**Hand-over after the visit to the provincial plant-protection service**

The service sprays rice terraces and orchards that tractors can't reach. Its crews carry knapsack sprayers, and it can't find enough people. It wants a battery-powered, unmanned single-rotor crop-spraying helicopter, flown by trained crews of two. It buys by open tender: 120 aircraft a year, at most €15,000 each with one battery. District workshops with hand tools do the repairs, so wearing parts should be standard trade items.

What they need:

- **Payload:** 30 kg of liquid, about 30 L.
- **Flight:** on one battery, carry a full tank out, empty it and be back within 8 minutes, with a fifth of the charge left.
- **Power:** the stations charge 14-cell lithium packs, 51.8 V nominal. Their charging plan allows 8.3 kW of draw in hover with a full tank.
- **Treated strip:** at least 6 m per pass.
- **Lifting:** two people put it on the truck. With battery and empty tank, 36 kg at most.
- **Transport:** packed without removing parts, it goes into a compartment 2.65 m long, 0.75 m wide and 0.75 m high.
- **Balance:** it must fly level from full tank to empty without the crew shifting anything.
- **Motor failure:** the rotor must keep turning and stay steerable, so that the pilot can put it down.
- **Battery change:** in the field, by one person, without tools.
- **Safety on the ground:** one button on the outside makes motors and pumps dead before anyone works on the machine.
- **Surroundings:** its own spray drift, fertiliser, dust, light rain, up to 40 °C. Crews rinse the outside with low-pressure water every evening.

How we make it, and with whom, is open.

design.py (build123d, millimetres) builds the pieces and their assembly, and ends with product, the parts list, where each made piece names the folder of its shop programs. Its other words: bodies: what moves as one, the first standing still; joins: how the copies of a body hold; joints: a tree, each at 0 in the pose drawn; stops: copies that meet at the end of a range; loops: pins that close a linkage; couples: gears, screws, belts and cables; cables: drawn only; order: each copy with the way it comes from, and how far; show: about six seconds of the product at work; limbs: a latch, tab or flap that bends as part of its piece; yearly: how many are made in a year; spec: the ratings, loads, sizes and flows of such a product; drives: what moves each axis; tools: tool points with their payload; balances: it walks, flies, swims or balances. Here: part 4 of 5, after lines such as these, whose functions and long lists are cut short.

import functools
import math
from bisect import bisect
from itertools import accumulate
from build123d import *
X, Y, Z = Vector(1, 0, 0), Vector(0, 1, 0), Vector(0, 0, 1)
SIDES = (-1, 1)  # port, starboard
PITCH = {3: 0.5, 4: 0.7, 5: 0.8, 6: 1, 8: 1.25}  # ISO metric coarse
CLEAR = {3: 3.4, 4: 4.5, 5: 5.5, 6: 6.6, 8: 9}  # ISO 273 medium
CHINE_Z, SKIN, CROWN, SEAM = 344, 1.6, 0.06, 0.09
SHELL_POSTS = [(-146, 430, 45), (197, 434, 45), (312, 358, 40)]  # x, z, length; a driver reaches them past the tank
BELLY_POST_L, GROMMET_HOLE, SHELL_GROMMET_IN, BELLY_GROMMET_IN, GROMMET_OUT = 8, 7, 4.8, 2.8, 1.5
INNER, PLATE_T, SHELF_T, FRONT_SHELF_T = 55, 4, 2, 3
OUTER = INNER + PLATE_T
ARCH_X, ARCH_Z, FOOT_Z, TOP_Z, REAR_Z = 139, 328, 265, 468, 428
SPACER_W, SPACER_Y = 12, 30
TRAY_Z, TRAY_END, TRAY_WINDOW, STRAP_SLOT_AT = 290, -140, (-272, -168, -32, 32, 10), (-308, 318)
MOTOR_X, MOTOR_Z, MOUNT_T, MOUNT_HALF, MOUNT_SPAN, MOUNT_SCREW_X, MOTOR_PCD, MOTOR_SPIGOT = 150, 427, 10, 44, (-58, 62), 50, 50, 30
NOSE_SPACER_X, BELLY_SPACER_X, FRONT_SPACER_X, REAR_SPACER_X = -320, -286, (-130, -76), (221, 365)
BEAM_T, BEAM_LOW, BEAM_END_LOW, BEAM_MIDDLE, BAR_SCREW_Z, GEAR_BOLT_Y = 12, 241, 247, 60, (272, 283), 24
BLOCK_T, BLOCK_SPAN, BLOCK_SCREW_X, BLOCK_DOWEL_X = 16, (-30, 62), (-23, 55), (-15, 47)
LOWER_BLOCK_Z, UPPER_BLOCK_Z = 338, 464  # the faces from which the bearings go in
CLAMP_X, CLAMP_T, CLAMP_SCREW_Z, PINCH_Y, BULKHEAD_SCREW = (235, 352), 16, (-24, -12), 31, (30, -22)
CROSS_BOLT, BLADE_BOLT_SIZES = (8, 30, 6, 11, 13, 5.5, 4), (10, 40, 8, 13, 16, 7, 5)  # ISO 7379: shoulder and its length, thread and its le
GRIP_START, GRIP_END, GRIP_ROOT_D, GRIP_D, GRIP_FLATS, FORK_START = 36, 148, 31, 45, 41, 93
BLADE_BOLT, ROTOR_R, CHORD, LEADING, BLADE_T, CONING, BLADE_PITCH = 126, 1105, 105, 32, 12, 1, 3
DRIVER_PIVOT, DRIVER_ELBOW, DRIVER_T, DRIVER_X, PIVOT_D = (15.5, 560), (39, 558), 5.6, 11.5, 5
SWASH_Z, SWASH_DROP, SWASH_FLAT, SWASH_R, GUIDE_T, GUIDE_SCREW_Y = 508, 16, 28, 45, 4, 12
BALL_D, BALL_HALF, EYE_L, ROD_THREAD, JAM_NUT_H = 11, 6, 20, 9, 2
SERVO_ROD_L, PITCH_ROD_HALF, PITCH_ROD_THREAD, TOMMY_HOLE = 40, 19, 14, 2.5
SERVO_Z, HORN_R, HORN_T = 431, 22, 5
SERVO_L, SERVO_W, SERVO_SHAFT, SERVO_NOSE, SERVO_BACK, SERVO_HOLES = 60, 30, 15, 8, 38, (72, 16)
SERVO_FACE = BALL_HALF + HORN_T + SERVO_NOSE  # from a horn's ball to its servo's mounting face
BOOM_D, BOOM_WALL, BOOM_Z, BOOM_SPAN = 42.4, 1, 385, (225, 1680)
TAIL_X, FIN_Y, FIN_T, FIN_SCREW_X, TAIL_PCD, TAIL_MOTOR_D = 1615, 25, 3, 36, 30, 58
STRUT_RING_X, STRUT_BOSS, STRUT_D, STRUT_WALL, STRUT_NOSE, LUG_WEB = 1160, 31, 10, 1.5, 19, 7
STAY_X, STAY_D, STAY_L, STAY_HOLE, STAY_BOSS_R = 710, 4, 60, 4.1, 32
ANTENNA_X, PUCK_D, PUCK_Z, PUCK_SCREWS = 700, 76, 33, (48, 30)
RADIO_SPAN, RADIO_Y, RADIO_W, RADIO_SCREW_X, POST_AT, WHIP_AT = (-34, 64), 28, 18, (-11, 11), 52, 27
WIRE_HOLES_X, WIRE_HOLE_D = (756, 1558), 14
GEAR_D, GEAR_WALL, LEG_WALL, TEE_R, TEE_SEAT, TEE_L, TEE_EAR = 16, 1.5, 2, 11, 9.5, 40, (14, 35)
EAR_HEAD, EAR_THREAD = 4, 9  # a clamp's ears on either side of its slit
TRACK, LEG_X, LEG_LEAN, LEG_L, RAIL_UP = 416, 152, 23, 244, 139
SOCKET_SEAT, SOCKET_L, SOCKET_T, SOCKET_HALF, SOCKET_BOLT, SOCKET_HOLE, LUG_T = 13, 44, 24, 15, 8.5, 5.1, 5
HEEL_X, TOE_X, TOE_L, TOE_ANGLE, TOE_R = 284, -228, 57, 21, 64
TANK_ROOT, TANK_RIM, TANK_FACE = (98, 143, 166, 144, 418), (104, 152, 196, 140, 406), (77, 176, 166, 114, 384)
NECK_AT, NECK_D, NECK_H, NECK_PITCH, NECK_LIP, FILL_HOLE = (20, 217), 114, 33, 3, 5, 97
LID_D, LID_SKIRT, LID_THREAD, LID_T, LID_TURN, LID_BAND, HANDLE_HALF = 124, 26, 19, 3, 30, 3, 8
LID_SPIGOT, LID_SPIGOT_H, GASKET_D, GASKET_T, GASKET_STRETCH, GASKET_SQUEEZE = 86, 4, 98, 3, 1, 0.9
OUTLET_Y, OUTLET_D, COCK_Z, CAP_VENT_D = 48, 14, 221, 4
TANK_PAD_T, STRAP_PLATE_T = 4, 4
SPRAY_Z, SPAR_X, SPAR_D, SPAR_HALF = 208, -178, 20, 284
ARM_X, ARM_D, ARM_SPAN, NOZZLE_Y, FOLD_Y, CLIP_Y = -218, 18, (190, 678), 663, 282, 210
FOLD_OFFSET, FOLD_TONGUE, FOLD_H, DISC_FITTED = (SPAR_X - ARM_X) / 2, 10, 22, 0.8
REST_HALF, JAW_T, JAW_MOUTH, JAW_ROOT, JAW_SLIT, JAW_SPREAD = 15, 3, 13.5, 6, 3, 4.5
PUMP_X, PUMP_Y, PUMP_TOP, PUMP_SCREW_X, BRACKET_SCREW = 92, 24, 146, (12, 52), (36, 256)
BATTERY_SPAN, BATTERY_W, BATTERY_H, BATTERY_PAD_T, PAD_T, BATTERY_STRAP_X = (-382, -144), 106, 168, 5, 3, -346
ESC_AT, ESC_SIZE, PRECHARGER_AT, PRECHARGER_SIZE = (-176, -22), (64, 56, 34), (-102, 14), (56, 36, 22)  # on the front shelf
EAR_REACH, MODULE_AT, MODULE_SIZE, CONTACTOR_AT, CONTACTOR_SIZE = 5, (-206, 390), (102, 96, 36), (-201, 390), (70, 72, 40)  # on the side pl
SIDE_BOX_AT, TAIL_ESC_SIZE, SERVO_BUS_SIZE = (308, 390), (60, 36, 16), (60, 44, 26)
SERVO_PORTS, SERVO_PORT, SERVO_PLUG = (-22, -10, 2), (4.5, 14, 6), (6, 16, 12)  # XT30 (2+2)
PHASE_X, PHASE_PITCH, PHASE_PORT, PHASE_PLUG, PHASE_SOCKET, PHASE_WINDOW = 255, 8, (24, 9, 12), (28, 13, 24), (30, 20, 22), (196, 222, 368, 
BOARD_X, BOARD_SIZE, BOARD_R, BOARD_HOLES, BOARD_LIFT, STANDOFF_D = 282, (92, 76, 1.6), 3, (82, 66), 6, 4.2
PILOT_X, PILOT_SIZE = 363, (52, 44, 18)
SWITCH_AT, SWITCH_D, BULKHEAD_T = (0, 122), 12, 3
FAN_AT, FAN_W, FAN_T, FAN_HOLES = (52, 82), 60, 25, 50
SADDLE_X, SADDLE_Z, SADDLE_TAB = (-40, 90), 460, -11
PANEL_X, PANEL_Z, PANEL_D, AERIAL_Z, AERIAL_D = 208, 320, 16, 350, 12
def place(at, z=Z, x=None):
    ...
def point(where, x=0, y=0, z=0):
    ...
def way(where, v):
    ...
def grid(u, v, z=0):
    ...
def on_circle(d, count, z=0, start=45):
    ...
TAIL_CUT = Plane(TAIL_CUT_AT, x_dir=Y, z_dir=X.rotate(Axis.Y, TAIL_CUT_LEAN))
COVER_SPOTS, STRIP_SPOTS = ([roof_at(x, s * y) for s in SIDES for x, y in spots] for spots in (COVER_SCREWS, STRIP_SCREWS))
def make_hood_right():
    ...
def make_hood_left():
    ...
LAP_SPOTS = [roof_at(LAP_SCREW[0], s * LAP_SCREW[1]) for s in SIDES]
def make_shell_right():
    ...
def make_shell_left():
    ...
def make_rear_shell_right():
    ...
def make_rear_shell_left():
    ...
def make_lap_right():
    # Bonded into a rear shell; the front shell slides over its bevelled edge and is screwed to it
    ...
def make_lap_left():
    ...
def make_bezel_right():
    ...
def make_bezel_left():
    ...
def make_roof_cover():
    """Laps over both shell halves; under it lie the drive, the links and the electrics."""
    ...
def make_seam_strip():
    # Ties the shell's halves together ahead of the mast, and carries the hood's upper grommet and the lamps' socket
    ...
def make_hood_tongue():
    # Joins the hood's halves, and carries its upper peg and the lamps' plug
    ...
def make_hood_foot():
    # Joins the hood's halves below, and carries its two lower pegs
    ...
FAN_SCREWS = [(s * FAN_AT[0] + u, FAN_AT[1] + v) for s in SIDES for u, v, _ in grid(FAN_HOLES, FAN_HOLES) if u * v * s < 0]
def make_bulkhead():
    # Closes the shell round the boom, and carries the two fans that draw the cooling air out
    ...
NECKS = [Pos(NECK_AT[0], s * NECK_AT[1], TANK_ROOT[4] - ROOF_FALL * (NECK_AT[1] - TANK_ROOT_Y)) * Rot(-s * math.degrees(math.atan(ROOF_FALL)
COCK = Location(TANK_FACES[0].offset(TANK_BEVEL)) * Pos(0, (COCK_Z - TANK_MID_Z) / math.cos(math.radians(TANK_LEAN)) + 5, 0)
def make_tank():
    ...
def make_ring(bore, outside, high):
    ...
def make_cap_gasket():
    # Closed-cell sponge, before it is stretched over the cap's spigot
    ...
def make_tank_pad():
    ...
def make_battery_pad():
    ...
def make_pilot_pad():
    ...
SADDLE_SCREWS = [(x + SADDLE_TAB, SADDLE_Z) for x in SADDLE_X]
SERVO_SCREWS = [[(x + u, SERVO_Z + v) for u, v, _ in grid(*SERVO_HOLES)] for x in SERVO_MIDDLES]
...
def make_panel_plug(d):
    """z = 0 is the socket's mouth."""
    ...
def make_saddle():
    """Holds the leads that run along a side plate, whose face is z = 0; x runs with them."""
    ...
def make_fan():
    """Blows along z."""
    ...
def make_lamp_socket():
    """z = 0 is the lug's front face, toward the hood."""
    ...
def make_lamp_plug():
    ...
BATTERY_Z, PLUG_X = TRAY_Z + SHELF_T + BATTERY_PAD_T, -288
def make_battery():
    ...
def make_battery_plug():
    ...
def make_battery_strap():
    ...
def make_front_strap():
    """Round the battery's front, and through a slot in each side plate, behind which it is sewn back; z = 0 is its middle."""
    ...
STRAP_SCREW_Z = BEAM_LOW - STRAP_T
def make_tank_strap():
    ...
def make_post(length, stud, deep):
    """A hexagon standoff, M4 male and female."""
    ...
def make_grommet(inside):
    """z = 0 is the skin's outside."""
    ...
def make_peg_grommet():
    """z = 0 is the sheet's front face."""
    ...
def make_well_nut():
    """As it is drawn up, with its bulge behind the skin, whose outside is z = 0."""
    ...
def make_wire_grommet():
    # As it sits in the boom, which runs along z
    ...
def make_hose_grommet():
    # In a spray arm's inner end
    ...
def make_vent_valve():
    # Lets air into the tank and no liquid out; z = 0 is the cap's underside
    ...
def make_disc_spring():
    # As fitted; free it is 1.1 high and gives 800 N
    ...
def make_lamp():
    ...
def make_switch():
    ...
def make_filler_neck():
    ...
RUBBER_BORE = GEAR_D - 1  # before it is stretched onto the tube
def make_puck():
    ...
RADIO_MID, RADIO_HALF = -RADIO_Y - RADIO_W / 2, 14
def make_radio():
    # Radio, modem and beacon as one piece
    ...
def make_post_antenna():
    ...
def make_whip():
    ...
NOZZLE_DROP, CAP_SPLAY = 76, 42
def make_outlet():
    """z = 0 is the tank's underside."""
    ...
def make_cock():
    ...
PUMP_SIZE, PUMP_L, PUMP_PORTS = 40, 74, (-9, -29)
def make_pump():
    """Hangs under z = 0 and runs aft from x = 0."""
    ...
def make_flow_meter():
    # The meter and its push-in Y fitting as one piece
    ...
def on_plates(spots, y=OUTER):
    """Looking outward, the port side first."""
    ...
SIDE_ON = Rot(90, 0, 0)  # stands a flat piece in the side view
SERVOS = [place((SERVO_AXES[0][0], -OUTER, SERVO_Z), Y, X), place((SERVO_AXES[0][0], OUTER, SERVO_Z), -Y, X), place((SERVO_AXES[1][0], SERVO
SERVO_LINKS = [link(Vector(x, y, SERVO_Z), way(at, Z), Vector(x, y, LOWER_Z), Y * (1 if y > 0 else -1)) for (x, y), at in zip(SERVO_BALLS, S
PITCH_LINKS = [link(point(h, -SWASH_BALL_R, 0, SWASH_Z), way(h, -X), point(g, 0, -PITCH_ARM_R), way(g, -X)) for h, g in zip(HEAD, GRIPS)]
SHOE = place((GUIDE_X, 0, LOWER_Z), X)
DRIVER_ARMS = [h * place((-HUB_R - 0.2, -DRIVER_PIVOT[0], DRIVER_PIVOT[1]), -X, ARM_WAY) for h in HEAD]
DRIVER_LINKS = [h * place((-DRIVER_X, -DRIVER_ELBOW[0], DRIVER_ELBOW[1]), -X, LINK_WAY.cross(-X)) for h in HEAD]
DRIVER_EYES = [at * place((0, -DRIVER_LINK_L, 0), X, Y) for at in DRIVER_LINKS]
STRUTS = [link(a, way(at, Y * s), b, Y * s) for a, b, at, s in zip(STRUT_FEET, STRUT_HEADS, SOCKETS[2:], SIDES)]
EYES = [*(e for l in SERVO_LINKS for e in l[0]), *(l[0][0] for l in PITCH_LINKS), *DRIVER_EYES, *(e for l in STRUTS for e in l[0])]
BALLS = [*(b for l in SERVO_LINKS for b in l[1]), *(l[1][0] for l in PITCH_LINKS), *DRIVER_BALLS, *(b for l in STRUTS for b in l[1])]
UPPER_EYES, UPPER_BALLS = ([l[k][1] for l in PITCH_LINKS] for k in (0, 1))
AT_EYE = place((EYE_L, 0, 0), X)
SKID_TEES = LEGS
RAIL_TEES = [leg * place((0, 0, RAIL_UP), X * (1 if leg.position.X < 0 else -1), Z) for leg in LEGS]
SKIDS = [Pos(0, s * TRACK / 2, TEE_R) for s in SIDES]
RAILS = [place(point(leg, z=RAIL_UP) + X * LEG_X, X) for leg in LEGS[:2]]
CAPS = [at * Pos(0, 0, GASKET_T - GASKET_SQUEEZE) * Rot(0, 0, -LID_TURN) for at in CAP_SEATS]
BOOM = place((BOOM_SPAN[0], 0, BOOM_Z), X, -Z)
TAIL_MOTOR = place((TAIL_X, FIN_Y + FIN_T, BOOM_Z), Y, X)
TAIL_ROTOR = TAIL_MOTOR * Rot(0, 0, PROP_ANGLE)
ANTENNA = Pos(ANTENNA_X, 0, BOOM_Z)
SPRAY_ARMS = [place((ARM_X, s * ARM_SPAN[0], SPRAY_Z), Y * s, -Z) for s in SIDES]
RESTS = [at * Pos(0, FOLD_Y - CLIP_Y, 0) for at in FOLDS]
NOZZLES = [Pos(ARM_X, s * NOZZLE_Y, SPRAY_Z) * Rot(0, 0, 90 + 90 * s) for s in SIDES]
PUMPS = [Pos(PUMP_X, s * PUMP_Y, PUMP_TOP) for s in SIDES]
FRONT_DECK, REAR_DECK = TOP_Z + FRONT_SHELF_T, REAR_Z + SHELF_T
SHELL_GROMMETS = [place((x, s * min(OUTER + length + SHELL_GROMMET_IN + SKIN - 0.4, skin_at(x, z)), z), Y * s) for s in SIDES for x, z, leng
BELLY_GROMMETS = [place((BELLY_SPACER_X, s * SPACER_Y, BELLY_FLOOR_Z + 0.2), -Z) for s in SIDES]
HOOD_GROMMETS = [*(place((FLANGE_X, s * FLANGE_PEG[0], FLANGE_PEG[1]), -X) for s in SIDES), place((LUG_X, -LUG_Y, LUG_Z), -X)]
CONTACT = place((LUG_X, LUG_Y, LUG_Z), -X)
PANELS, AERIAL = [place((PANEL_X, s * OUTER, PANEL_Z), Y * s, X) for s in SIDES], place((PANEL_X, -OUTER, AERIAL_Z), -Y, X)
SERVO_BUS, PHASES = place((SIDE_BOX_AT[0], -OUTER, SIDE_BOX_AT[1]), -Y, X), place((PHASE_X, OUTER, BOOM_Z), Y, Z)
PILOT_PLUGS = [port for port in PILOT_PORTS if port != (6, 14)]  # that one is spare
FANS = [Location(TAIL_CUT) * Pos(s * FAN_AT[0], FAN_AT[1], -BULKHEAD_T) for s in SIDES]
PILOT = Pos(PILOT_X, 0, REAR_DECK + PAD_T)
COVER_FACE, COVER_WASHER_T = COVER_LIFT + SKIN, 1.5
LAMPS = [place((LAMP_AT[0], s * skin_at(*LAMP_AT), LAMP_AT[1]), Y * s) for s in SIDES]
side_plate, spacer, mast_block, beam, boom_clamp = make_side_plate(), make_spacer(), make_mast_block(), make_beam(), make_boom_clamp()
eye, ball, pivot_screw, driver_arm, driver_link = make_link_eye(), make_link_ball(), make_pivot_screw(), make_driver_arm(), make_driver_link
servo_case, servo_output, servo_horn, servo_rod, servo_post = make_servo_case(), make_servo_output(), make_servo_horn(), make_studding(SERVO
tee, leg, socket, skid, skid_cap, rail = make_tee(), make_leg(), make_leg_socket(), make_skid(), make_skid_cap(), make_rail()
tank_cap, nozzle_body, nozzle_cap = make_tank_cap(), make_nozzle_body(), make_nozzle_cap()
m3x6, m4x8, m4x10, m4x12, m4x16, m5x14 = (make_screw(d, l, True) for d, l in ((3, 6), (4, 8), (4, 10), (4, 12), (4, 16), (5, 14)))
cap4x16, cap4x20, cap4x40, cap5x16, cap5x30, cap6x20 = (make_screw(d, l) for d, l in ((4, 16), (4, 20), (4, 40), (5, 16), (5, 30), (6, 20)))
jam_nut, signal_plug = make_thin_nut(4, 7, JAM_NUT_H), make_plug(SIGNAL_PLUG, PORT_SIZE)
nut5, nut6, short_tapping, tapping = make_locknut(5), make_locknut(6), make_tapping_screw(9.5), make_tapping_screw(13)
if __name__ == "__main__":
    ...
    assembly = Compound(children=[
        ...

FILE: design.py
        Location(Plane.YZ.offset(BLOCK_SPAN[1])) * make_guide(),  # Swash guide-1
        *[place((BLOCK_SPAN[1] + GUIDE_T, s * GUIDE_SCREW_Y, GUIDE_SCREW_Z), X) * m4x12 for s in SIDES],  # Guide screw
        *[at * driver_arm for at in DRIVER_ARMS],  # Driver arm
        *[at * driver_link for at in DRIVER_LINKS],  # Driver link
        *[at * Pos(x, 0, DRIVER_T + 0.2) * pivot_screw for at in DRIVER_ARMS for x in (0, DRIVER_L)],  # Pivot screw
        *[at * AT_EYE * Pos(0, 0, 8) * make_studding(16) for at in DRIVER_EYES],  # Driver stud
        *[at * eye for at in EYES],  # Link eye
        *[at * ball for at in BALLS],  # Link ball
        *[at * AT_EYE * jam_nut for at in EYES[:8]],  # Jam nut
        *[at * eye for at in UPPER_EYES],  # Tracking eye
        *[at * ball for at in UPPER_BALLS],  # Tracking ball
        *[at * AT_EYE * jam_nut for at in UPPER_EYES],  # Tracking nut
        *[l[1][0] * Pos(0, 0, BALL_HALF) * cap4x16 for l in SERVO_LINKS],  # Horn ball screw
        *[at * Pos(0, 0, BALL_HALF) * cap4x20 for at in (*BALLS[1:6:2], *BALLS[6:10], *BALLS[10::2], *UPPER_BALLS)],  # Ball screw
        *[at * Pos(0, 0, BALL_HALF) * cap4x20 for at in BALLS[11::2]],  # Strut screw
        *[l[2] * Pos(0, 0, SERVO_ROD_L / 2) * servo_rod for l in SERVO_LINKS],  # Servo rod
        *[l[2] * make_pitch_rod() for l in PITCH_LINKS],  # Pitch rod
        *[at * servo_case for at in SERVOS],  # Servo case
        *[at * servo_output for at in SERVOS],  # Servo output
        *[at * Pos(0, 0, SERVO_NOSE) * servo_horn for at in SERVOS],  # Servo horn
        *[at * Pos(0, 0, SERVO_NOSE + HORN_T) * m4x8 for at in SERVOS],  # Horn screw
        *[at * m4x8 for at in on_plates(SERVO_SCREWS[0], OUTER + SERVO_FLANGE_T)],  # Servo screw
        *[place((x, SERVO_FACE + SERVO_FLANGE_T, z), Y) * servo_post for x, z in SERVO_SCREWS[1]],  # Servo post
        *[place((x, SERVO_FACE, z), -Y) * cap4x40 for x, z in SERVO_SCREWS[1]],  # Servo post screw

        BOOM * make_boom(),  # Tail boom-1
        BOOM * Pos(0, 0, BOOM_SPAN[1] - BOOM_SPAN[0]) * make_tail_plug(),  # Tail plug-1
        *[BOOM * Pos(0, 0, x - BOOM_SPAN[0]) * make_wire_grommet() for x in WIRE_HOLES_X],  # Wire grommet
        *[BOOM * Pos(0, 0, TAIL_X + s * FIN_SCREW_X - BOOM_SPAN[0]) * make_fin_saddle() for s in SIDES],  # Fin saddle
        Pos(TAIL_X, FIN_Y + FIN_T, BOOM_Z) * SIDE_ON * make_fin(),  # Fin-1
        *[TAIL_MOTOR * Pos(s * FIN_SCREW_X, 0, 0) * m4x16 for s in SIDES],  # Fin screw
        TAIL_MOTOR * make_motor_stator(TAIL_MOTOR_D, TAIL_MOTOR_H, 8, TAIL_PCD, 4),  # Tail motor stator-1
        TAIL_ROTOR * make_tail_bell(),  # Tail motor rotor-1
        *[TAIL_MOTOR * place(p, -Z) * m4x10 for p in on_circle(TAIL_PCD, 4, -FIN_T)],  # Tail motor screw
        TAIL_ROTOR * Pos(0, 0, PROP_SEAT) * make_propeller(),  # Propeller-1
        *[TAIL_ROTOR * Pos(s * PROP_SCREW, 0, PROP_SEAT + PROP_HUB_T) * make_screw(3, 16) for s in SIDES],  # Propeller screw
        BOOM * Pos(0, 0, STRUT_RING_X - BOOM_SPAN[0]) * make_strut_ring(),  # Strut ring-1
        *[l[2] * Pos(0, 0, -STRUT_L / 2) * make_strut() for l in STRUTS],  # Strut
        *[l[2] * place((0, 0, s * STRUT_L / 2), Z * s) * make_strut_plug() for l in STRUTS for s in SIDES],  # Strut plug
        *[at * Pos(SOCKET_T / 2, 0, 0) * make_strut_lug() for at in SOCKETS[2:]],  # Strut lug
        *[at * Pos(0, 0, STAY_END - STAY_L) * make_dowel(STAY_D, STAY_L) for at in STAYS],  # Stay
        *[at * Pos(0, 0, STAY_REACH) * make_stay_clip() for at in STAYS],  # Stay clip
        ANTENNA * make_antenna_bracket(),  # Antenna bracket-1
        ANTENNA * place((-13, EAR_HEAD, BRACKET_EAR_Z), Y) * tapping,  # Bracket screw-1
        ANTENNA * Pos(0, 0, PUCK_Z) * make_puck(),  # Satellite antenna-1
        *[ANTENNA * place(p, -Z) * make_screw(3, 16, True) for p in grid(*PUCK_SCREWS, PUCK_Z - 10)],  # Antenna screw
        ANTENNA * make_radio(),  # Radio-1
        *[ANTENNA * place((x, -RADIO_Y - 3.5, 0), -Y) * short_tapping for x in RADIO_SCREW_X],  # Radio screw
        ANTENNA * Pos(POST_AT, RADIO_MID, RADIO_HALF) * make_post_antenna(),  # Post antenna-1
        ANTENNA * place((WHIP_AT, RADIO_MID, -RADIO_HALF), -Z) * make_whip(),  # Whip antenna-1

        *[Pos(s * LEG_X, 0, 0) * beam for s in SIDES],  # Cross beam
        *[place(p, -Z) * make_screw(6, 35) for p in grid(2 * LEG_X, 2 * GEAR_BOLT_Y, BEAM_LOW)],  # Gear bolt
        *[at * skid for at in SKIDS],  # Skid
        *[at * end * skid_cap for at in SKIDS for end in (place(X * TOE_X + TOE_WAY * TOE_L, TOE_WAY), place(X * HEEL_X, X))],  # Skid cap
        *[at * tee for at in (*SKID_TEES, *RAIL_TEES)],  # Tee
        *[at * place((s * TEE_EAR[0], -EAR_HEAD, TEE_EAR[1]), -Y) * tapping for at in (*SKID_TEES, *RAIL_TEES) for s in SIDES],  # Tee screw
        *[at * Pos(0, 0, TEE_SEAT) * leg for at in LEGS],  # Leg
        *[at * Pos(0, 0, -RAIL_L / 2) * rail for at in RAILS],  # Rail
        *[at * Pos(0, 0, -65) * make_ring(RUBBER_BORE, GEAR_D + 3, 130) for at in RAILS],  # Rail sleeve
        *[at * socket for at in SOCKETS],  # Leg socket
        *[at * place((SOCKET_T / 2 + LUG_T, s * SOCKET_BOLT, 0), X) * cap5x30 for at in SOCKETS for s in SIDES],  # Socket bolt

        make_tank(),  # Tank-1
        *[at * make_filler_neck() for at in NECKS],  # Filler neck
        *[at * Pos(0, 0, -GASKET_T) * make_cap_gasket() for at in CAPS],  # Cap gasket
        *[at * tank_cap for at in CAPS],  # Tank cap
        *[at * make_vent_valve() for at in CAPS],  # Vent valve
        *[Pos(0, s * (INNER + PLATE_T / 2), ARCH_Z - TANK_PAD_T) * make_tank_pad() for s in SIDES],  # Tank pad
        make_tank_strap(),  # Tank strap-1
        *[Pos(s * LEG_X, 0, STRAP_SCREW_Z - STRAP_PLATE_T) * make_strap_plate() for s in SIDES],  # Strap plate
        *[place((s * LEG_X, 0, STRAP_SCREW_Z - STRAP_PLATE_T), -Z) * make_screw(5, 16, True) for s in SIDES],  # Strap screw
        *[Pos(0, s * OUTLET_Y, TANK_ROOT[1]) * make_outlet() for s in SIDES],  # Tank outlet
        COCK * make_cock(),  # Drain cock-1
        make_pump_bracket(),  # Pump bracket-1
        *[place((BRACKET_X, s * BRACKET_SCREW[0], BRACKET_SCREW[1]), X) * m4x10 for s in SIDES],  # Pump bracket screw
        *[at * make_pump() for at in PUMPS],  # Pump
        *[Pos(x, y, PUMP_TOP + SHELF_T) * m4x8 for x, y in PUMP_SCREWS],  # Pump screw
        *[at * place((0, 0, PUMP_PORTS[1]), -X, Z) * make_flow_meter() for at in PUMPS],  # Flow meter
        make_hanger_left(),  # Left hanger-1
        make_hanger_right(),  # Right hanger-1
        place((SPAR_X, -SPAR_HALF, SPRAY_Z), Y) * make_spar(),  # Spray spar-1
        *[at * make_fold_block() for at in FOLDS],  # Fold block
        *[at * make_fold_collar() for at in FOLDS],  # Fold collar
        *[Pos(*tuple(at.position)[:2], SPRAY_Z + FOLD_H / 2) * cap5x30 for at in FOLDS],  # Fold bolt
        *[place(at.position - Z * FOLD_H / 2, -Z) * make_disc_spring() for at in FOLDS],  # Disc spring
        *[place(at.position - Z * (FOLD_H / 2 + DISC_FITTED), -Z) * nut5 for at in FOLDS],  # Fold nut

        *[at * make_arm_rest() for at in RESTS],  # Arm rest
        *[at * make_spray_arm() for at in SPRAY_ARMS],  # Spray arm
        *[at * Pos(0, 0, ARM_SPAN[1] - ARM_SPAN[0]) * make_arm_plug() for at in SPRAY_ARMS],  # Arm plug
        *[at * make_hose_grommet() for at in SPRAY_ARMS],  # Hose grommet
        *[at * nozzle_body for at in NOZZLES],  # Nozzle body
        *[at * Pos(21, 0, 10) * cap4x16 for at in NOZZLES],  # Nozzle screw
        *[at * Pos(0, 0, -NOZZLE_DROP) * Rot(0, 180 + s * CAP_SPLAY, 0) * nozzle_cap for at in NOZZLES for s in SIDES],  # Nozzle cap

        Pos(sum(BATTERY_SPAN) / 2, 0, TRAY_Z + SHELF_T) * make_battery_pad(),  # Battery pad-1
        Pos(0, 0, BATTERY_Z) * make_battery(),  # Battery-1
        Pos(BATTERY_STRAP_X, 0, 0) * make_battery_strap(),  # Battery strap-1
        Pos(0, 0, STRAP_SLOT_AT[1]) * make_front_strap(),  # Front strap-1
        Pos(PLUG_X, 0, BATTERY_Z + BATTERY_H) * make_battery_plug(),  # Battery plug-1
        ESC * Pos(0, 0, FRONT_DECK) * make_main_controller(),  # Main controller-1
        PRECHARGER * Pos(0, 0, FRONT_DECK) * make_box(PRECHARGER_SIZE, CLEAR[3]),  # Precharger-1
        *[Pos(x, y, FRONT_DECK + 2) * make_screw(3, 5, True) for x, y in BOX_SCREWS],  # Unit screw
        place((MODULE_AT[0], OUTER, MODULE_AT[1]), Y, X) * make_box(MODULE_SIZE, CLEAR[4], EAR_REACH),  # Power module-1
        place((CONTACTOR_AT[0], -OUTER, CONTACTOR_AT[1]), -Y, X) * make_box(CONTACTOR_SIZE, CLEAR[4], EAR_REACH),  # Contactor-1
        place((SIDE_BOX_AT[0], OUTER, SIDE_BOX_AT[1]), Y, X) * make_box(TAIL_ESC_SIZE, CLEAR[4], EAR_REACH, 4),  # Tail controller-1
        PHASES * make_phase_socket(),  # Phase socket-1
        PHASES * PHASE_MOUTH * make_plug(PHASE_PLUG, PHASE_PORT),  # Phase plug-1
        SERVO_BUS * make_servo_regulator(),  # Servo regulator-1
        *[SERVO_BUS * at * make_plug(SERVO_PLUG, SERVO_PORT) for at in SERVO_OUTLETS],  # Servo plug
        *[place((x, s * (OUTER + 2), z), Y * s) * make_screw(4, 6, True) for s, spots in zip(SIDES, (CONTACTOR_SCREWS, MODULE_SCREWS + PHASE_SCREWS)) for x, z in SIDE_BOX_SCREWS + spots],  # Side unit screw
        *[Pos(x, y, REAR_Z) * make_ring(3, STANDOFF_D, SHELF_T + BOARD_LIFT) for x, y in BOARD_SCREWS],  # Board standoff
        Pos(BOARD_X, 0, REAR_DECK + BOARD_LIFT) * make_power_board(),  # Power board-1
        *[Pos(x, y, REAR_DECK + BOARD_LIFT + BOARD_SIZE[2]) * m3x6 for x, y in BOARD_SCREWS],  # Board screw
        Pos(PILOT_X, 0, REAR_DECK) * make_pilot_pad(),  # Isolator-1
        PILOT * make_pilot(),  # Flight controller-1
        *[PILOT * Pos(x, y, PILOT_SIZE[2]) * signal_plug for x, y in PILOT_PLUGS],  # Signal plug
        *[at * make_panel_socket(PANEL_D) for at in PANELS],  # Panel socket
        *[at * Pos(0, 0, -PLATE_T - 3) * make_thin_nut(PANEL_D, 19, 3) for at in PANELS],  # Panel nut
        *[at * Pos(0, 0, -PLATE_T - PANEL_NOSE) * make_panel_plug(PANEL_D) for at in PANELS],  # Panel plug
        AERIAL * make_panel_socket(AERIAL_D),  # Aerial socket-1
        AERIAL * Pos(0, 0, -PLATE_T - 3) * make_thin_nut(AERIAL_D, 15, 3),  # Aerial nut-1
        AERIAL * Pos(0, 0, -PLATE_T - PANEL_NOSE) * make_panel_plug(AERIAL_D),  # Aerial plug-1
        *[place((x, s * OUTER, SADDLE_Z), Y * s, X) * make_saddle() for s in SIDES for x in SADDLE_X],  # Cable saddle
        *[at * make_screw(4, 6, True) for at in on_plates(SADDLE_SCREWS, OUTER + 2)],  # Saddle screw
        Location(TAIL_CUT) * Pos(*SWITCH_AT, 0) * make_switch(),  # Arming switch-1
        Location(TAIL_CUT) * Pos(*SWITCH_AT, -BULKHEAD_T - 2.5) * make_thin_nut(SWITCH_D, 15, 2.5),  # Switch nut-1
        *[at * make_fan() for at in FANS],  # Fan
        *[Location(TAIL_CUT) * Pos(u, v) * make_screw(4, 35, True) for u, v in FAN_SCREWS],  # Fan screw
        *[Location(TAIL_CUT) * place((u, v, -BULKHEAD_T - FAN_T), -Z) * make_locknut(4) for u, v in FAN_SCREWS],  # Fan nut

        make_shell_left(),  # Left shell-1
        make_shell_right(),  # Right shell-1
        make_rear_shell_left(),  # Left rear shell-1
        make_rear_shell_right(),  # Right rear shell-1
        make_lap_left(),  # Left lap-1
        make_lap_right(),  # Right lap-1
        *[at * Pos(0, 0, -SKIN - 0.2) * make_insert() for at in LAP_SPOTS],  # Lap insert
        *[at * m4x8 for at in LAP_SPOTS],  # Lap screw
        make_bulkhead(),  # Bulkhead-1
        *[place((CLAMP_X[1] + CLAMP_T / 2 + 6, s * BULKHEAD_SCREW[0], BOOM_Z + BULKHEAD_SCREW[1]), X) * cap4x16 for s in SIDES],  # Bulkhead screw
        *[at * make_post(SHELL_POSTS[0][2], 5, 10) for at in on_plates(SHELL_POSTS[:2])],  # Shell post
        *[at * make_post(SHELL_POSTS[2][2], 5, 10) for at in on_plates(SHELL_POSTS[2:])],  # Rear post
        *[place((BELLY_SPACER_X, s * SPACER_Y, TRAY_Z - SPACER_W), -Z) * make_post(BELLY_POST_L, 5, 5.5) for s in SIDES],  # Belly post
        *[at * make_grommet(SHELL_GROMMET_IN) for at in SHELL_GROMMETS],  # Shell grommet
        *[at * make_grommet(BELLY_GROMMET_IN) for at in BELLY_GROMMETS],  # Belly grommet
        *[at * Pos(0, 0, GROMMET_OUT - 0.2) * m4x12 for at in SHELL_GROMMETS],  # Shell screw
        *[at * Pos(0, 0, GROMMET_OUT - 0.2) * m4x10 for at in BELLY_GROMMETS],  # Belly screw
        make_seam_strip(),  # Seam strip-1
        *[at * short_tapping for at in STRIP_SPOTS],  # Strip screw
        make_roof_cover(),  # Roof cover-1
        *[at * make_well_nut() for at in COVER_SPOTS],  # Well nut
        *[at * Pos(0, 0, COVER_FACE - 0.1) * make_ring(4.1, 10, COVER_WASHER_T) for at in COVER_SPOTS],  # Cover washer
        *[at * Pos(0, 0, COVER_FACE + COVER_WASHER_T - 0.2) * m4x16 for at in COVER_SPOTS],  # Cover screw
        *[at * make_peg_grommet() for at in HOOD_GROMMETS],  # Hood grommet
        CONTACT * make_lamp_socket(),  # Lamp socket-1
        CONTACT * make_lamp_plug(),  # Lamp plug-1
        make_hood_left(),  # Left hood-1
        make_hood_right(),  # Right hood-1
        make_hood_tongue(),  # Hood tongue-1
        make_hood_foot(),  # Hood foot-1
        make_bezel_left(),  # Left bezel-1
        make_bezel_right(),  # Right bezel-1
        *[at * make_lamp() for at in LAMPS],  # Lamp
    ])


def made(name, material, finish, **more):
    return {name: {"folder": name.lower().replace(" ", "_"), "material": material, "finish": finish, **more}}


def bought(name, what, finish=None, grams=None, material=None, threads=None, **more):
    facts = {"bought": what, "finish": finish, "grams": grams, "material": material, "threads": threads, **more}
    return {name: {key: value for key, value in facts.items() if value}}


def standard(what, *names, finish="blackened steel"):
    return {name: {"bought": what, "finish": finish} for name in names}


def thread(d, start, along, length, male=False, pitch=None):
    return {"male": male, "d": d, "pitch": pitch or PITCH[d], "from": list(Vector(start)), "to": list(Vector(start) + along * length)}


def shoulder_screw(name, sizes, grams):
    d, length, m, run_on, *_ = sizes
    return bought(name, f"socket shoulder screw ISO 7379 {d} x {length}, M{m}, class 12.9, zinc flake", "zinc steel", grams, "steel", [thread(m, (0, 0, -length - 2), -Z, run_on - 2, True)])


def standoff(name, length, deep, grams):
    return bought(name, f"hexagon standoff M4 x {length}, male-female", "aluminium", grams, "aluminium", [thread(4, (0, 0, 0), -Z, 5, True), thread(4, (0, 0, length), -Z, deep)])


def copies(name, *numbers):
    return [f"{name}-{n}" for n in numbers]


def run(name, first, last):
    return copies(name, *range(first, last + 1))


AL6061, AL7075, AL5052, STEEL, STAINLESS, ACETAL = "aluminium 6061-T6", "aluminium 7075-T6", "aluminium 5052-H32", "alloy steel 42CrMo4", "stainless steel 303", "acetal (POM)"
BLACK, CARBON, GREY, NYLON, RED, WHITE = "#1c1c1c paint", "#2a2a2a paint", "#3a3a3a paint", "#1e1e1e plastic", "#e0262e paint", "#f6f6f6 paint"
MAIN_MOTOR = "sensorless outrunner motor 100 mm with built-in fan, 51.8 V 8 kW, 170 rpm/V"
TAIL_MOTOR_NAME = "sealed outrunner motor 58 mm, 51.8 V 2 kW, 220 rpm/V"
SERVO = "waterproof brushless servo 8.4 V, 7 N m, 0.13 s/60 deg"
ROD_END, LEFT_ROD_END = "ball rod end M4, stainless", "ball rod end M4 left-hand, stainless"
NOZZLE_WAYS = [(-Z).rotate(Axis.Y, s * CAP_SPLAY) for s in SIDES]

PIECES = {
    **made("Side plate", AL6061, BLACK), **made("Spacer", AL6061, "aluminium"), **made("Frame bar", AL6061, "aluminium"), **made("Mast block", AL6061, "aluminium"),
    **made("Boom clamp", AL6061, BLACK), **made("Battery tray", AL5052, "aluminium"), **made("Front shelf", AL5052, "aluminium"), **made("Rear shelf", AL5052, "aluminium"),
    **made("Motor mount", AL6061, "aluminium"), **made("Pinion block", AL6061, "aluminium"), **made("Pillar", AL6061, "aluminium"),
    **made("Large pulley", AL7075, "aluminium"), **made("Clutch bush", ACETAL, "white plastic"), **made("Clutch sleeve", STEEL, "blackened steel"),
    **made("Thrust collar", STAINLESS, "stainless steel"), **made("Mast", STEEL, "nickel"), **made("Foot collar", STAINLESS, "stainless steel"),
    **made("Hub", AL7075, BLACK), **made("Spindle", STEEL, "blackened steel"), **made("Damper", "TPU", "black plastic"), **made("Head spacer", ACETAL, "black plastic"),
    **made("Grip", AL7075, BLACK), **made("Spindle washer", STEEL, "blackened steel"), **made("Backing washer", STEEL, "blackened steel"), **made("Pitch arm", AL7075, BLACK),
    **made("Upper swash ring", AL7075, BLACK), **made("Lower swash ring", AL7075, "aluminium"), **made("Swash guide", AL6061, "aluminium"), **made("Guide shoe", ACETAL, "white plastic"),
    **made("Driver arm", AL7075, BLACK), **made("Driver link", AL7075, BLACK), **made("Pitch rod", STEEL, "blackened steel"),
    **made("Servo post", AL6061, "aluminium"),
    **made("Tail boom", AL6061, CARBON), **made("Tail plug", AL6061, BLACK), **made("Fin saddle", AL6061, BLACK), **made("Fin", AL7075, CARBON), **made("Strut ring", AL7075, BLACK),
    **made("Strut", AL6061, CARBON), **made("Strut plug", STAINLESS, "stainless steel"), **made("Strut lug", AL7075, BLACK), **made("Antenna bracket", "PA12", NYLON), **made("Stay clip", "PA12", NYLON),
    **made("Cross beam", AL7075, BLACK), **made("Skid", AL6061, BLACK), **made("Tee", "PA12", NYLON), **made("Leg", AL7075, CARBON), **made("Rail", AL6061, CARBON),
    **made("Leg socket", AL7075, BLACK),
    **made("Tank", "HDPE", "#e6e6e6 plastic"),
    **made("Tank cap", "PP", "#d3222a plastic", threads=[thread(NECK_D, (0, 0, -LID_SKIRT), Z, LID_THREAD, False, NECK_PITCH)]),
    **made("Cap gasket", "foam", "black foam"), **made("Tank pad", "foam", "black foam"), **made("Strap plate", AL6061, BLACK), **made("Pump bracket", AL5052, BLACK),
    **made("Left hanger", "PA12", NYLON), **made("Right hanger", "PA12", NYLON), **made("Spray spar", AL6061, CARBON), **made("Fold block", "PA12", NYLON),
    **made("Fold collar", "PA12", NYLON), **made("Arm rest", "PA12", NYLON), **made("Spray arm", AL6061, CARBON), **made("Arm plug", "PVC", NYLON),
    **made("Battery pad", "foam", "black foam"), **made("Isolator", "foam", "black foam"), **made("Power board", "FR4", "green plastic"),
    **made("Left shell", "ABS", WHITE), **made("Right shell", "ABS", WHITE), **made("Bulkhead", "PA12", "#b81c24 plastic"),
    **made("Roof cover", "ABS", RED), **made("Seam strip", "PA12", NYLON), **made("Hood foot", "PA12", NYLON),
    **made("Left hood", "ABS", RED), **made("Right hood", "ABS", RED), **made("Hood tongue", "PA12", NYLON), **made("Left bezel", "PA12", NYLON), **made("Right bezel", "PA12", NYLON),
    **made("Left rear shell", "ABS", WHITE), **made("Right rear shell", "ABS", WHITE), **made("Left lap", "PA12", "white plastic"), **made("Right lap", "PA12", "white plastic"),
    **made("Mast spacer", AL7075, "aluminium"),

    **standard("ISO7380 M5x14", "Frame screw"), **standard("ISO7380 M5x16", "Strap screw"), **standard("ISO7380 M8x20", "Foot screw"),
    **standard("ISO7380 M4x6", "Side unit screw", "Saddle screw"), **standard("ISO7380 M4x8", "Shelf screw", "Horn screw", "Servo screw", "Pump screw"),
    **standard("ISO7380 M4x10", "Tail motor screw", "Pump bracket screw"), **standard("ISO7380 M4x12", "Guide screw", "Shell screw", finish="stainless steel"), **standard("ISO7380 M4x10", "Belly screw", finish="stainless steel"),
    **standard("ISO7380 M4x16", "Fin screw", "Cover screw", finish="stainless steel"), **standard("ISO7380 M4x35", "Fan screw"), **standard("ISO7380 M3x5", "Unit screw"), **standard("ISO7380 M3x6", "Board screw"),
    **standard("ISO7380 M3x16", "Antenna screw"), **standard("ISO4762 M3x16", "Propeller screw"), **standard("ISO4762 M4x16", "Horn ball screw", "Nozzle screw", "Bulkhead screw"),
    **standard("ISO4762 M4x20", "Ball screw", "Mount screw"), **standard("ISO4762 M4x20", "Strut screw", finish="zinc steel"), **standard("ISO4762 M4x40", "Servo post screw"),
    **standard("ISO4762 M5x16", "Motor screw"), **standard("ISO4762 M5x20", "Pinch screw"), **standard("ISO4762 M5x25", "Jack screw"), **standard("ISO4762 M5x30", "Fold bolt", "Socket bolt"),
    **standard("ISO7380 M4x12", "Arm screw", finish="zinc steel"), **standard("ISO4762 M6x20", "Pillar screw"), **standard("ISO4762 M6x35", "Gear bolt"), **standard("ISO4762 M8x16", "Spindle screw"),
    **standard("ISO10511 M4", "Fan nut"), **standard("ISO7040 M5", "Fold nut"), **standard("ISO7040 M6", "Cross nut", finish="zinc steel"), **standard("ISO7040 M8", "Blade nut", finish="zinc steel"),
    **standard("ISO4035 M4", "Jam nut", finish="stainless steel"), **standard("ISO7089 M4", "Mount washer"), **standard("ISO7089 M6", "Cross washer"), **standard("ISO7089 M8", "Blade washer"),
    **standard("TAPPING 2.9x13", "Tee screw", "Bracket screw"), **standard("TAPPING 2.9x9.5", "Radio screw"), **standard("TAPPING 2.9x9.5", "Strip screw", finish="stainless steel"),
    **standard("ROD M4x16", "Driver stud"), **standard("ROD M4x40", "Servo rod", finish="stainless steel"),
    **standard("ISO2338 5x50", "Guide pin", finish="stainless steel"), **standard("ISO2338 4x12", "Block dowel", finish="stainless steel"),
    **standard("ISO2338 4x60", "Stay"), **standard("STANDOFF M3x8", "Board standoff", finish="stainless steel"),
    **standard("ISO7380 M4x8", "Lap screw", finish="stainless steel"), **standard("INSERT M4x6", "Lap insert", finish="brass"),
    **standard("BEARING 6004", "Mast bearing inner", "Mast bearing outer", finish="steel"), **standard("BEARING 6002", "Pinion bearing inner", "Pinion bearing outer", finish="steel"),

    **shoulder_screw("Cross bolt", CROSS_BOLT, 19), **shoulder_screw("Blade bolt", BLADE_BOLT_SIZES, 39),
    **bought("Grip bearing", "drawn-cup needle roller bearing HK1712 17x23x12, greased", "steel", 12, "steel"),
    **bought("Swash bearing inner", "stainless ball bearing 6808-2RS 40x52x7", "stainless steel", 13, "stainless steel"), **bought("Swash bearing outer", "stainless ball bearing 6808-2RS 40x52x7", "stainless steel", 20, "stainless steel"),
    **bought("Inner snap ring", "stainless external circlip SW 40, without lugs", "stainless steel", 3, "stainless steel"),
    **bought("Outer snap ring", "stainless internal circlip SB 52, without lugs", "stainless steel", 4, "stainless steel", flexible=True),
    **bought("Blade", "moulded carbon-fibre helicopter rotor blade 980 x 105, root 20 with 10 mm bush, centre of mass at 25% chord, rated 1700 rpm, of a matched pair", GREY, 680, "carbon fibre"),
    **bought("Blade shim", "laminate blade shim 10.2 x 32 x 0.5, from a set of 0.2 to 0.8", "black plastic", 0.5, "phenolic laminate"),
    **bought("Thrust bearing seat", "stainless thrust ball bearing 51103 17x30x9", "stainless steel", 10, "stainless steel"), **bought("Thrust bearing race", "stainless thrust ball bearing 51103 17x30x9", "stainless steel", 16, "stainless steel"),
    **bought("Swash ball", "stainless spherical plain bearing GE20C 20x35x16", "stainless steel", 33, "stainless steel"), **bought("Swash race", "stainless spherical plain bearing GE20C 20x35x16", "stainless steel", 30, "stainless steel"),
    **bought("Freewheel", "sprag one-way bearing CSK25PP 25x52x15 with two keyways, 85 N m", "steel", 140, "steel"),
    **bought("Inner key", "flat key 8x4x14", "steel", 4, "steel"), **bought("Outer key", "flat key 6x4x14", "steel", 3, "steel"),
    **bought("Disc spring", "stainless disc spring 15x5.2x0.7", "stainless steel", 1, "stainless steel"), **bought("Vent valve", "duckbill valve for a 4 mm hole", "black rubber", 1, "rubber FKM"),
    **bought("Guide ball", "stainless spherical plain bearing GE5C 5x14x6", "stainless steel", 2, "stainless steel"), **bought("Guide race", "stainless spherical plain bearing GE5C 5x14x6", "stainless steel", 2, "stainless steel"),
    **bought("Belt", "high-power timing belt HTD 5M-700, 40 wide, 9 kW", "black rubber", 115, "rubber"), **bought("Key", "parallel key ISO 773 5x5x30", "steel", 6, "steel"),
    **bought("Small pulley", "flanged timing pulley HTD 5M, 24 teeth, 40 wide, bore 15 with keyway", "blackened steel", 300, "steel"),
    **bought("Edge tape", "self-adhesive polyurethane rotor-blade tape 50 x 0.35", GREY, 12, "TPU", flexible=True),
    **bought("Link eye", ROD_END, "stainless steel", 7, "stainless steel", [thread(4, (EYE_L, 0, 0), -X, ROD_THREAD + 1.5)]), **bought("Link ball", ROD_END, "stainless steel", 4, "stainless steel"),
    **bought("Tracking eye", LEFT_ROD_END, "stainless steel", 7, "stainless steel", [thread(4, (EYE_L, 0, 0), -X, ROD_THREAD + 1.5)]), **bought("Tracking ball", LEFT_ROD_END, "stainless steel", 4, "stainless steel"),
    **bought("Tracking nut", "thin nut M4 left-hand, stainless", "stainless steel", 0.5, "stainless steel", [thread(4, (0, 0, 0), Z, JAM_NUT_H)]),
    **bought("Pivot screw", "socket shoulder screw 5 x 6, M4", "stainless steel", 3, "stainless steel", [thread(4, (0, 0, -DRIVER_T - 0.4), -Z, 6.5, True)]),
    **bought("Main motor stator", MAIN_MOTOR, "#303030 paint", 1400, "steel", [thread(5, p, Z, 10) for p in on_circle(MOTOR_PCD, 4)]), **bought("Main motor rotor", MAIN_MOTOR, "aluminium", 900, "steel"),
    **bought("Tail motor stator", TAIL_MOTOR_NAME, BLACK, 255, "steel", [thread(4, p, Z, 8) for p in on_circle(TAIL_PCD, 4)]),
    **bought("Tail motor rotor", TAIL_MOTOR_NAME, BLACK, 165, "steel", [thread(3, (s * PROP_SCREW, 0, PROP_SEAT), -Z, 9) for s in SIDES]),
    **bought("Propeller", "carbon propeller 16 x 8 inch", CARBON, 40, "carbon fibre"),
    **bought("Servo case", SERVO, "#b02028 paint", 183, "aluminium"), **bought("Servo output", SERVO, "steel", 12, "steel", [thread(4, (0, 0, SERVO_NOSE + HORN_T - 0.2), -Z, 10)]),
    **bought("Servo horn", "aluminium servo horn 22 mm, 15-tooth spline", "aluminium", 5, "aluminium", [thread(4, (-HORN_R, 0, HORN_T), -Z, HORN_T)]),
    **bought("Battery", "lithium polymer pack 14S 51.8 V 28 Ah with handle, protection board and thermistor", "#26303c plastic", 9700, "plastic"),
    **bought("Battery plug", "anti-spark plug QS12, 250 A", "#d0a020 plastic", 45, "plastic"), **bought("Battery strap", "hook-and-loop strap 20 mm", "black fabric", 12, "fabric"),
    **bought("Front strap", "polyester lashing strap 25 mm with cam buckle, 2.5 kN", "black fabric", 45, "fabric"),
    **bought("Main controller", "brushless speed controller 14S 250 A with governor and fan", "aluminium", 350, "aluminium"),
    **bought("Power module", "covered fuse box 70 V with MEGA fuse 250 A, MIDI fuse 50 A, blade fuses 15 and 2 A, minus bar and current sensor", NYLON, 380, "plastic"),
    **bought("Contactor", "sealed DC contactor 100 V 250 A with auxiliary contact 5 A, 48 V coil with economiser and suppressor", NYLON, 380, "plastic"),
    **bought("Precharger", "precharge controller 60 V with 33 ohm resistor, contactor driver, stop input and weld check", "aluminium", 70, "aluminium"),
    **bought("Tail controller", "brushless speed controller 14S 60 A", "aluminium", 75, "aluminium"),
    **bought("Servo regulator", "servo power distributor 60 V to 8.4 V 20 A, 30 A peak, with backup cell and three fused XT30 (2+2) outlets", "aluminium", 150, "aluminium"),
    **bought("Servo plug", "keyed plug XT30 (2+2), 15 A, 30 A peak, with signal pins", "#d0a020 plastic", 2, "plastic"),
    **bought("Phase socket", "sealed keyed 3-pole motor socket 500 V 80 A for 4 mm2, with flanges", "#d07020 plastic", 22, "plastic"),
    **bought("Phase plug", "sealed keyed latching 3-pole motor plug 500 V 80 A for 4 mm2", "#d07020 plastic", 18, "plastic"),
    **bought("Flight controller", "flight controller with two supply inlets 5 to 9 V, current-limited ports, inertial unit, barometer and 2.4 GHz receiver", "#404850 plastic", 75, "plastic"),
    **bought("Signal plug", "keyed latching signal plug, 2 A", "white plastic", 1, "plastic"),
    **bought("Panel socket", "sealed keyed panel socket M16, 5-pole, 60 V 5 A", NYLON, 12, "plastic", [thread(PANEL_D, (0, 0, -PLATE_T), -Z, PANEL_NOSE, True, 1)]),
    **bought("Panel nut", "panel nut M16 x 1", "nickel", 3, "brass", [thread(PANEL_D, (0, 0, 0), Z, 3, pitch=1)]),
    **bought("Panel plug", "sealed keyed cable plug M16, 5-pole, 60 V 5 A", NYLON, 14, "plastic", [thread(PANEL_D, (0, 0, 0), Z, 6, pitch=1)]),
    **bought("Aerial socket", "sealed keyed panel socket M12, 8-pole, 30 V 2 A", NYLON, 8, "plastic", [thread(AERIAL_D, (0, 0, -PLATE_T), -Z, PANEL_NOSE, True, 1)]),
    **bought("Aerial nut", "panel nut M12 x 1", "nickel", 2, "brass", [thread(AERIAL_D, (0, 0, 0), Z, 3, pitch=1)]),
    **bought("Aerial plug", "sealed keyed cable plug M12, 8-pole, 30 V 2 A", NYLON, 9, "plastic", [thread(AERIAL_D, (0, 0, 0), Z, 6, pitch=1)]),
    **bought("Cable saddle", "nylon wire saddle 40 x 20, screw-on", NYLON, 3, "PA6"),
    **bought("Fan", "sealed axial fan 60 x 60 x 25, 36 to 60 V 10 W, 25 L/s", NYLON, 90, "plastic"),
    **bought("Lamp socket", "sealed coaxial socket 10 mm, 12 V 2 A", NYLON, 2, "plastic"), **bought("Lamp plug", "sealed coaxial plug 10 mm, 12 V 2 A", NYLON, 2, "plastic"),
    **bought("Satellite antenna", "satellite receiver with compass, 5 V", "white plastic", 55, "plastic", [thread(3, p, Z, 7) for p in grid(*PUCK_SCREWS)]),
    **bought("Radio", "telemetry radio and 4G modem with status beacon, 5 V", NYLON, 75, "plastic",
             [thread(6, (POST_AT, RADIO_MID, RADIO_HALF), -Z, 8), thread(6, (WHIP_AT, RADIO_MID, -RADIO_HALF), Z, 8)]),
    **bought("Post antenna", "helix antenna for satellite corrections", NYLON, 20, "plastic", [thread(6, (0, 0, 0), -Z, 7, True)]),
    **bought("Whip antenna", "whip antenna 433 MHz", NYLON, 12, "plastic", [thread(6, (0, 0, 0), -Z, 7, True)]),
    **bought("Arming switch", "sealed latching push button 12 mm, 60 V 2 A", "#c02020 plastic", 4, "plastic", [thread(SWITCH_D, (0, 0, 0), -Z, 10, True, 0.75)]),
    **bought("Switch nut", "panel nut M12 x 0.75", "nickel", 1, "brass", [thread(SWITCH_D, (0, 0, 0), Z, 2.5, pitch=0.75)]),
    **bought("Lamp", "sealed LED lamp 10 mm, 12 V 1 W", "white plastic", 4, "plastic"),
    **bought("Pump", "diaphragm pump 44 to 60 V 35 W, 2.5 L/min at 4 bar", NYLON, 280, "plastic", [*(thread(4, (x, 0, 0), -Z, 8) for x in PUMP_SCREW_X), thread(10, (0, 0, PUMP_PORTS[1]), X, 9, pitch=1)]),
    **bought("Flow meter", "turbine flow meter 5 V, 0.3 to 3 L/min, twin 6 mm outlet", "#b8b8b8 plastic", 18, "plastic", [thread(10, (0, 0, 0), -Z, 8, True, 1)]),
    **bought("Tank outlet", "spin-weld tank elbow with strainer, 8 mm barb", NYLON, 9, "HDPE"), **bought("Drain cock", "spin-weld drain cock", NYLON, 6, "HDPE"),
    **bought("Filler neck", "spin-weld filler neck 114 x 3", "#e6e6e6 plastic", 110, "HDPE", [thread(NECK_D, (0, 0, NECK_H - NECK_LIP), -Z, 24, True, NECK_PITCH)]),
    **bought("Rail sleeve", "rubber hose 15 x 19, 130 long", "black rubber", 12, "rubber"),
    **bought("Tank strap", "polyester webbing strap 36 mm with eyelets", "white fabric", 25, "fabric"),
    **bought("Nozzle body", "clamp-on twin nozzle body with anti-drip valve, for 18 mm tube", NYLON, 55, "PP",
             [thread(4, (21, 0, -1), -Z, 7), *(thread(15, Z * -NOZZLE_DROP + w * 20, -w, 4, True, 1) for w in NOZZLE_WAYS)]),
    **bought("Nozzle cap", "nozzle cap with flat-fan tip 110-03", "#22a022 plastic", 8, "PP", [thread(15, (0, 0, 16), Z, 4, pitch=1)]),
    **bought("Skid cap", "rubber tube cap 16 mm", "black rubber", 3, "rubber"),
    **bought("Shell grommet", "rubber canopy grommet for a 7 mm hole, 8 long", "white rubber", 1, "rubber"), **bought("Belly grommet", "rubber canopy grommet for a 7 mm hole, 6 long", "black rubber", 1, "rubber"),
    **bought("Hood grommet", "rubber grommet for a 9 mm hole", "black rubber", 1, "rubber"), **bought("Cover washer", "sealing washer M4", "black rubber", 0.2, "rubber EPDM"),
    **bought("Well nut", "rubber well nut M4 with brass insert", "black rubber", 1, "rubber", [thread(4, (0, 0, -5), -Z, 6)]),
    **bought("Wire grommet", "rubber grommet for a 14 mm hole", "black rubber", 1, "rubber"), **bought("Hose grommet", "rubber bush for a 16 mm bore", "black rubber", 1, "rubber"),
    **standoff("Shell post", SHELL_POSTS[0][2], 10, 5), **standoff("Rear post", SHELL_POSTS[2][2], 10, 4), **standoff("Belly post", BELLY_POST_L, 5.5, 1),
}

TWO, THREE = (1, 2), (1, 2, 3)
BODIES = {
    "frame": ["Side plate-1"],
    "rotor": ["Mast-1", "Hub-1", "Spindle-1", "Large pulley-1", "Freewheel-1", "Inner key-1", "Outer key-1", "Clutch sleeve-1", "Thrust collar-1", "Mast spacer-1", "Foot collar-1", "Foot screw-1", *copies("Pivot screw", 1, 3),
              *(c for name in ("Mast bearing inner", "Clutch bush", "Cross bolt", "Cross washer", "Cross nut", "Damper", "Head spacer", "Thrust bearing race", "Spindle washer", "Spindle screw") for c in copies(name, *TWO))],
    "motor": ["Main motor rotor-1", "Key-1", "Small pulley-1", "Pinion bearing inner-1"],
    "swash ball": ["Swash ball-1"],
    "upper swash": ["Upper swash ring-1", "Swash race-1", "Swash bearing inner-1", "Inner snap ring-1", *run("Link ball", 7, 10), *run("Ball screw", 4, 7)],
    "lower swash": ["Lower swash ring-1", "Swash bearing outer-1", "Outer snap ring-1", "Guide pin-1", *copies("Link ball", 2, 4, 6), *copies("Ball screw", *THREE)],
    "guide ball": ["Guide ball-1"],
    "guide shoe": ["Guide shoe-1", "Guide race-1"],
    "tail rotor": ["Tail motor rotor-1", "Propeller-1", *copies("Propeller screw", *TWO)],
    **{f"grip {n}": [f"Grip-{n}", f"Backing washer-{n}", f"Thrust bearing seat-{n}", f"Pitch arm-{n}", f"Blade bolt-{n}", f"Blade washer-{n}", f"Blade nut-{n}", f"Tracking ball-{n}", f"Ball screw-{9 + n}",
                     *run("Grip bearing", 2 * n - 1, 2 * n), *run("Arm screw", 2 * n - 1, 2 * n)] for n in TWO},
    **{f"blade {n}": [f"Blade-{n}", f"Edge tape-{n}", *run("Blade shim", 2 * n - 1, 2 * n)] for n in TWO},
    **{f"pitch link {n}": [f"Pitch rod-{n}", f"Link eye-{6 + n}", f"Jam nut-{6 + n}", f"Tracking eye-{n}", f"Tracking nut-{n}"] for n in TWO},
    **{f"driver arm {n}": [f"Driver arm-{n}"] for n in TWO},
    **{f"driver link {n}": [f"Driver link-{n}", f"Driver stud-{n}", f"Link eye-{8 + n}", f"Pivot screw-{2 * n}"] for n in TWO},
    **{f"horn {n}": [f"Servo output-{n}", f"Servo horn-{n}", f"Horn screw-{n}", f"Link ball-{2 * n - 1}", f"Horn ball screw-{n}"] for n in THREE},
    **{f"servo link {n}": [f"Servo rod-{n}", *run("Link eye", 2 * n - 1, 2 * n), *run("Jam nut", 2 * n - 1, 2 * n)] for n in THREE},
    **{f"spray arm {n}": [f"Spray arm-{n}", f"Fold collar-{n}", f"Arm plug-{n}", f"Hose grommet-{n}", f"Nozzle body-{n}", f"Nozzle screw-{n}", *run("Nozzle cap", 2 * n - 1, 2 * n)] for n in TWO},
}


def joined(how, name, other, numbers, per=1):
    """Each copy of name with the copy of other that carries it; per copies share one."""
    return [[f"{name}-{n}", f"{other}-{(n - 1) // per + 1}", how] for n in numbers]


FOUR = range(1, 5)
JOINS = [
    *joined("press", "Mast bearing outer", "Mast block", TWO), *([f"Block dowel-{n}", f"Mast block-{(n - 1) // 2 % 2 + 1}", "press"] for n in range(1, 9)),
    # For a new belt the mast slides dry out of its bearings and the pinion block off its own, without heat; the small pulley has retaining compound
    ["Small pulley-1", "Main motor rotor-1", "glue"], ["Pinion bearing inner-1", "Main motor rotor-1", "press"],
    ["Freewheel-1", "Large pulley-1", "press"], ["Freewheel-1", "Clutch sleeve-1", "press"], *joined("press", "Clutch bush", "Large pulley", TWO, 2),
    # The thrust bearings and their backing washers lie free in grease, shut in by the spindle screws
    *joined("press", "Grip bearing", "Grip", FOUR, 2), *joined("press", "Damper", "Hub", TWO, 2), *joined("press", "Damper", "Spindle", TWO, 2),
    *joined("glue", "Edge tape", "Blade", TWO), *joined("glue", "Blade shim", "Blade", FOUR, 2),
    # Each ring of the swash bearing lies between a shoulder and a snap ring; retaining compound only takes up its play
    ["Inner snap ring-1", "Upper swash ring-1", "snap"], ["Outer snap ring-1", "Lower swash ring-1", "snap"],
    ["Swash race-1", "Upper swash ring-1", "press"], ["Swash bearing inner-1", "Upper swash ring-1", "glue"], ["Swash bearing outer-1", "Lower swash ring-1", "glue"],
    ["Guide pin-1", "Lower swash ring-1", "press"], ["Guide race-1", "Guide shoe-1", "snap"],
    *joined("press", "Servo horn", "Servo output", THREE),  # a spline, drawn smooth

    *joined("clamp", "Boom clamp", "Tail boom", TWO, 2), ["Strut ring-1", "Tail boom-1", "glue"], ["Antenna bracket-1", "Tail boom-1", "clamp"], *joined("glue", "Strut plug", "Strut", FOUR, 2),
    *joined("glue", "Stay", "Antenna bracket", TWO, 2), *joined("glue", "Stay clip", "Stay", TWO), *joined("snap", "Strut", "Stay clip", TWO),
    # A tee's screws close its socket; the tube that runs through it is bonded
    *joined("clamp", "Tee", "Leg", FOUR), *([f"Tee-{n}", f"Skid-{2 - n % 2}", "glue"] for n in FOUR),
    *([f"Tee-{n + 4}", f"Rail-{2 - n % 2}", "clamp"] for n in FOUR), *([f"Tee-{n + 4}", f"Leg-{n}", "glue"] for n in FOUR),
    *joined("glue", "Leg socket", "Leg", FOUR), *joined("press", "Skid cap", "Skid", FOUR, 2), *joined("press", "Rail sleeve", "Rail", TWO),
    *joined("glue", "Tank pad", "Side plate", TWO), *joined("weld", "Filler neck", "Tank", TWO, 2), *joined("weld", "Tank outlet", "Tank", TWO, 2), ["Drain cock-1", "Tank-1", "weld"],
    ["Spray spar-1", "Left hanger-1", "glue"], ["Spray spar-1", "Right hanger-1", "glue"], *joined("glue", "Fold block", "Spray spar", TWO, 2), *joined("glue", "Arm rest", "Spray spar", TWO, 2),
    *joined("glue", "Fold collar", "Spray arm", TWO), *joined("glue", "Arm plug", "Spray arm", TWO), *joined("clamp", "Nozzle body", "Spray arm", TWO),
    ["Battery strap-1", "Battery-1", "tie"], ["Battery strap-1", "Battery tray-1", "tie"],  # buckled and closed by hook and loop
    *joined("tie", "Side plate", "Front strap", TWO, 2),
    ["Battery plug-1", "Battery-1", "press"], *joined("press", "Signal plug", "Flight controller", range(1, 12), 11),  # sprung contacts, pulled by hand
    *joined("press", "Servo plug", "Servo regulator", THREE, 3), ["Phase plug-1", "Phase socket-1", "press"],
    *([f"{side} lap-1", f"{side} rear shell-1", "glue"] for side in ("Left", "Right")), ["Lap insert-1", "Left lap-1", "press"], ["Lap insert-2", "Right lap-1", "press"],
    ["Battery pad-1", "Battery tray-1", "glue"], *joined("press", "Board standoff", "Rear shelf", FOUR, 4), ["Isolator-1", "Rear shelf-1", "glue"], ["Flight controller-1", "Isolator-1", "glue"],
    ["Left hood-1", "Right hood-1", "glue"], ["Hood tongue-1", "Left hood-1", "glue"], ["Hood tongue-1", "Right hood-1", "glue"],
    ["Hood foot-1", "Left hood-1", "glue"], ["Hood foot-1", "Right hood-1", "glue"], *joined("snap", "Hood grommet", "Hood foot", TWO, 2), ["Hood grommet-3", "Hood tongue-1", "snap"],
    ["Lamp plug-1", "Hood tongue-1", "glue"], ["Lamp socket-1", "Seam strip-1", "glue"],
    ["Left bezel-1", "Left hood-1", "glue"], ["Right bezel-1", "Right hood-1", "glue"], ["Lamp-1", "Left bezel-1", "glue"], ["Lamp-2", "Right bezel-1", "glue"],
    *joined("press", "Hose grommet", "Spray arm", TWO), *joined("press", "Vent valve", "Tank cap", TWO), *joined("press", "Cap gasket", "Tank cap", TWO),
]


def joint(name, kind, on, moves, at, axis, span=None, **more):
    return {"name": name, "type": kind, "on": on, "moves": moves, "at": list(Vector(at)), "axis": list(Vector(axis)), **({"range": span} if span else {}), **more}


def ball_loop(first, second, at):
    return {"type": "ball", "between": [first, second], "at": list(at.position), "axis": list(way(at, Z))}


def sorted_box(a, b):
    return [list(map(min, a, b)), list(map(max, a, b))]


JAWS = ("first jaw", "second jaw")
SWASH_CENTRE, HORN_SWING = (0, 0, SWASH_Z), {"tilt": [-55, 55], "lean": [-15, 15], "turn": [-15, 15]}
JOINTS = [
    joint("main rotor", "hinge", "frame", "rotor", (0, 0, UPPER_BLOCK_Z), -Z),
    joint("main motor", "hinge", "frame", "motor", (MOTOR_X, 0, MOTOR_Z), -Z),
    joint("tail rotor", "hinge", "frame", "tail rotor", TAIL_MOTOR.position, Y),
    joint("collective", "slide", "rotor", "swash ball", SWASH_CENTRE, Z, [-8, 12]),
    joint("cyclic", "ball", "swash ball", "upper swash", SWASH_CENTRE, Z, [-8, 8]),
    joint("swash bearing", "hinge", "upper swash", "lower swash", (0, 0, LOWER_Z), Z),
    joint("guide pin", "slide", "lower swash", "guide ball", SHOE.position, X, [-5, 5]),
    joint("guide shoe", "slide", "frame", "guide shoe", SHOE.position, Z, [-20, 20]),
    *(joint(f"servo {n}", "hinge", "frame", f"horn {n}", point(at, z=SERVO_NOSE), -Y * s, [-45, 45]) for n, at, s in zip(THREE, SERVOS, (-1, -1, 1))),
    *(joint(f"servo link {n}", "ball", f"horn {n}", f"servo link {n}", l[1][0].position, Z, HORN_SWING) for n, l in zip(THREE, SERVO_LINKS)),
    *(joint(f"pitch {n}", "hinge", "rotor", f"grip {n}", point(g, GRIP_START), way(g, -X), [-10 - BLADE_PITCH, 21 - BLADE_PITCH]) for n, g in zip(TWO, GRIPS)),
    *(joint(f"pitch link {n}", "ball", f"grip {n}", f"pitch link {n}", l[1][1].position, way(l[2], Z), [-22, 22]) for n, l in zip(TWO, PITCH_LINKS)),
    *(joint(f"driver {n}", "hinge", "rotor", f"driver arm {n}", at.position, way(at, Z), [-30, 30]) for n, at in zip(TWO, DRIVER_ARMS)),
    *(joint(f"driver elbow {n}", "hinge", f"driver arm {n}", f"driver link {n}", at.position, way(at, Z), [-30, 30]) for n, at in zip(TWO, DRIVER_LINKS)),
    *(joint(f"blade fold {n}", "hinge", f"grip {n}", f"blade {n}", point(g, BLADE_BOLT), way(g, Z), [-105, 105], holds_by=[f"Blade shim-{2 * n}", f"Grip-{n}"]) for n, g in zip(TWO, GRIPS)),
    *(joint(f"arm fold {n}", "hinge", "frame", f"spray arm {n}", at.position, way(at, Z), [0, 90], holds_by=[f"Fold collar-{n}", f"Fold block-{n}"],
            after={f"{jaw} {n}": JAW_SPREAD for jaw in JAWS}) for n, at in zip(TWO, FOLDS)),
]
LIMBS = [{"name": f"{jaw} {n}", "of": f"Arm rest-{n}", "box": sorted_box((-2 * FOLD_OFFSET, -REST_HALF - 1, s * (JAW_MOUTH - 1) / 2), (JAW_ROOT, REST_HALF + 1, s * (ARM_D / 2 + JAW_T + 1))),
          "at": list(point(at, JAW_ROOT, 0, s * (ARM_D + JAW_T) / 2)), "axis": list(way(at, Y * s)), "range": [0, JAW_SPREAD]} for n, at in zip(TWO, RESTS) for jaw, s in zip(JAWS, SIDES)]
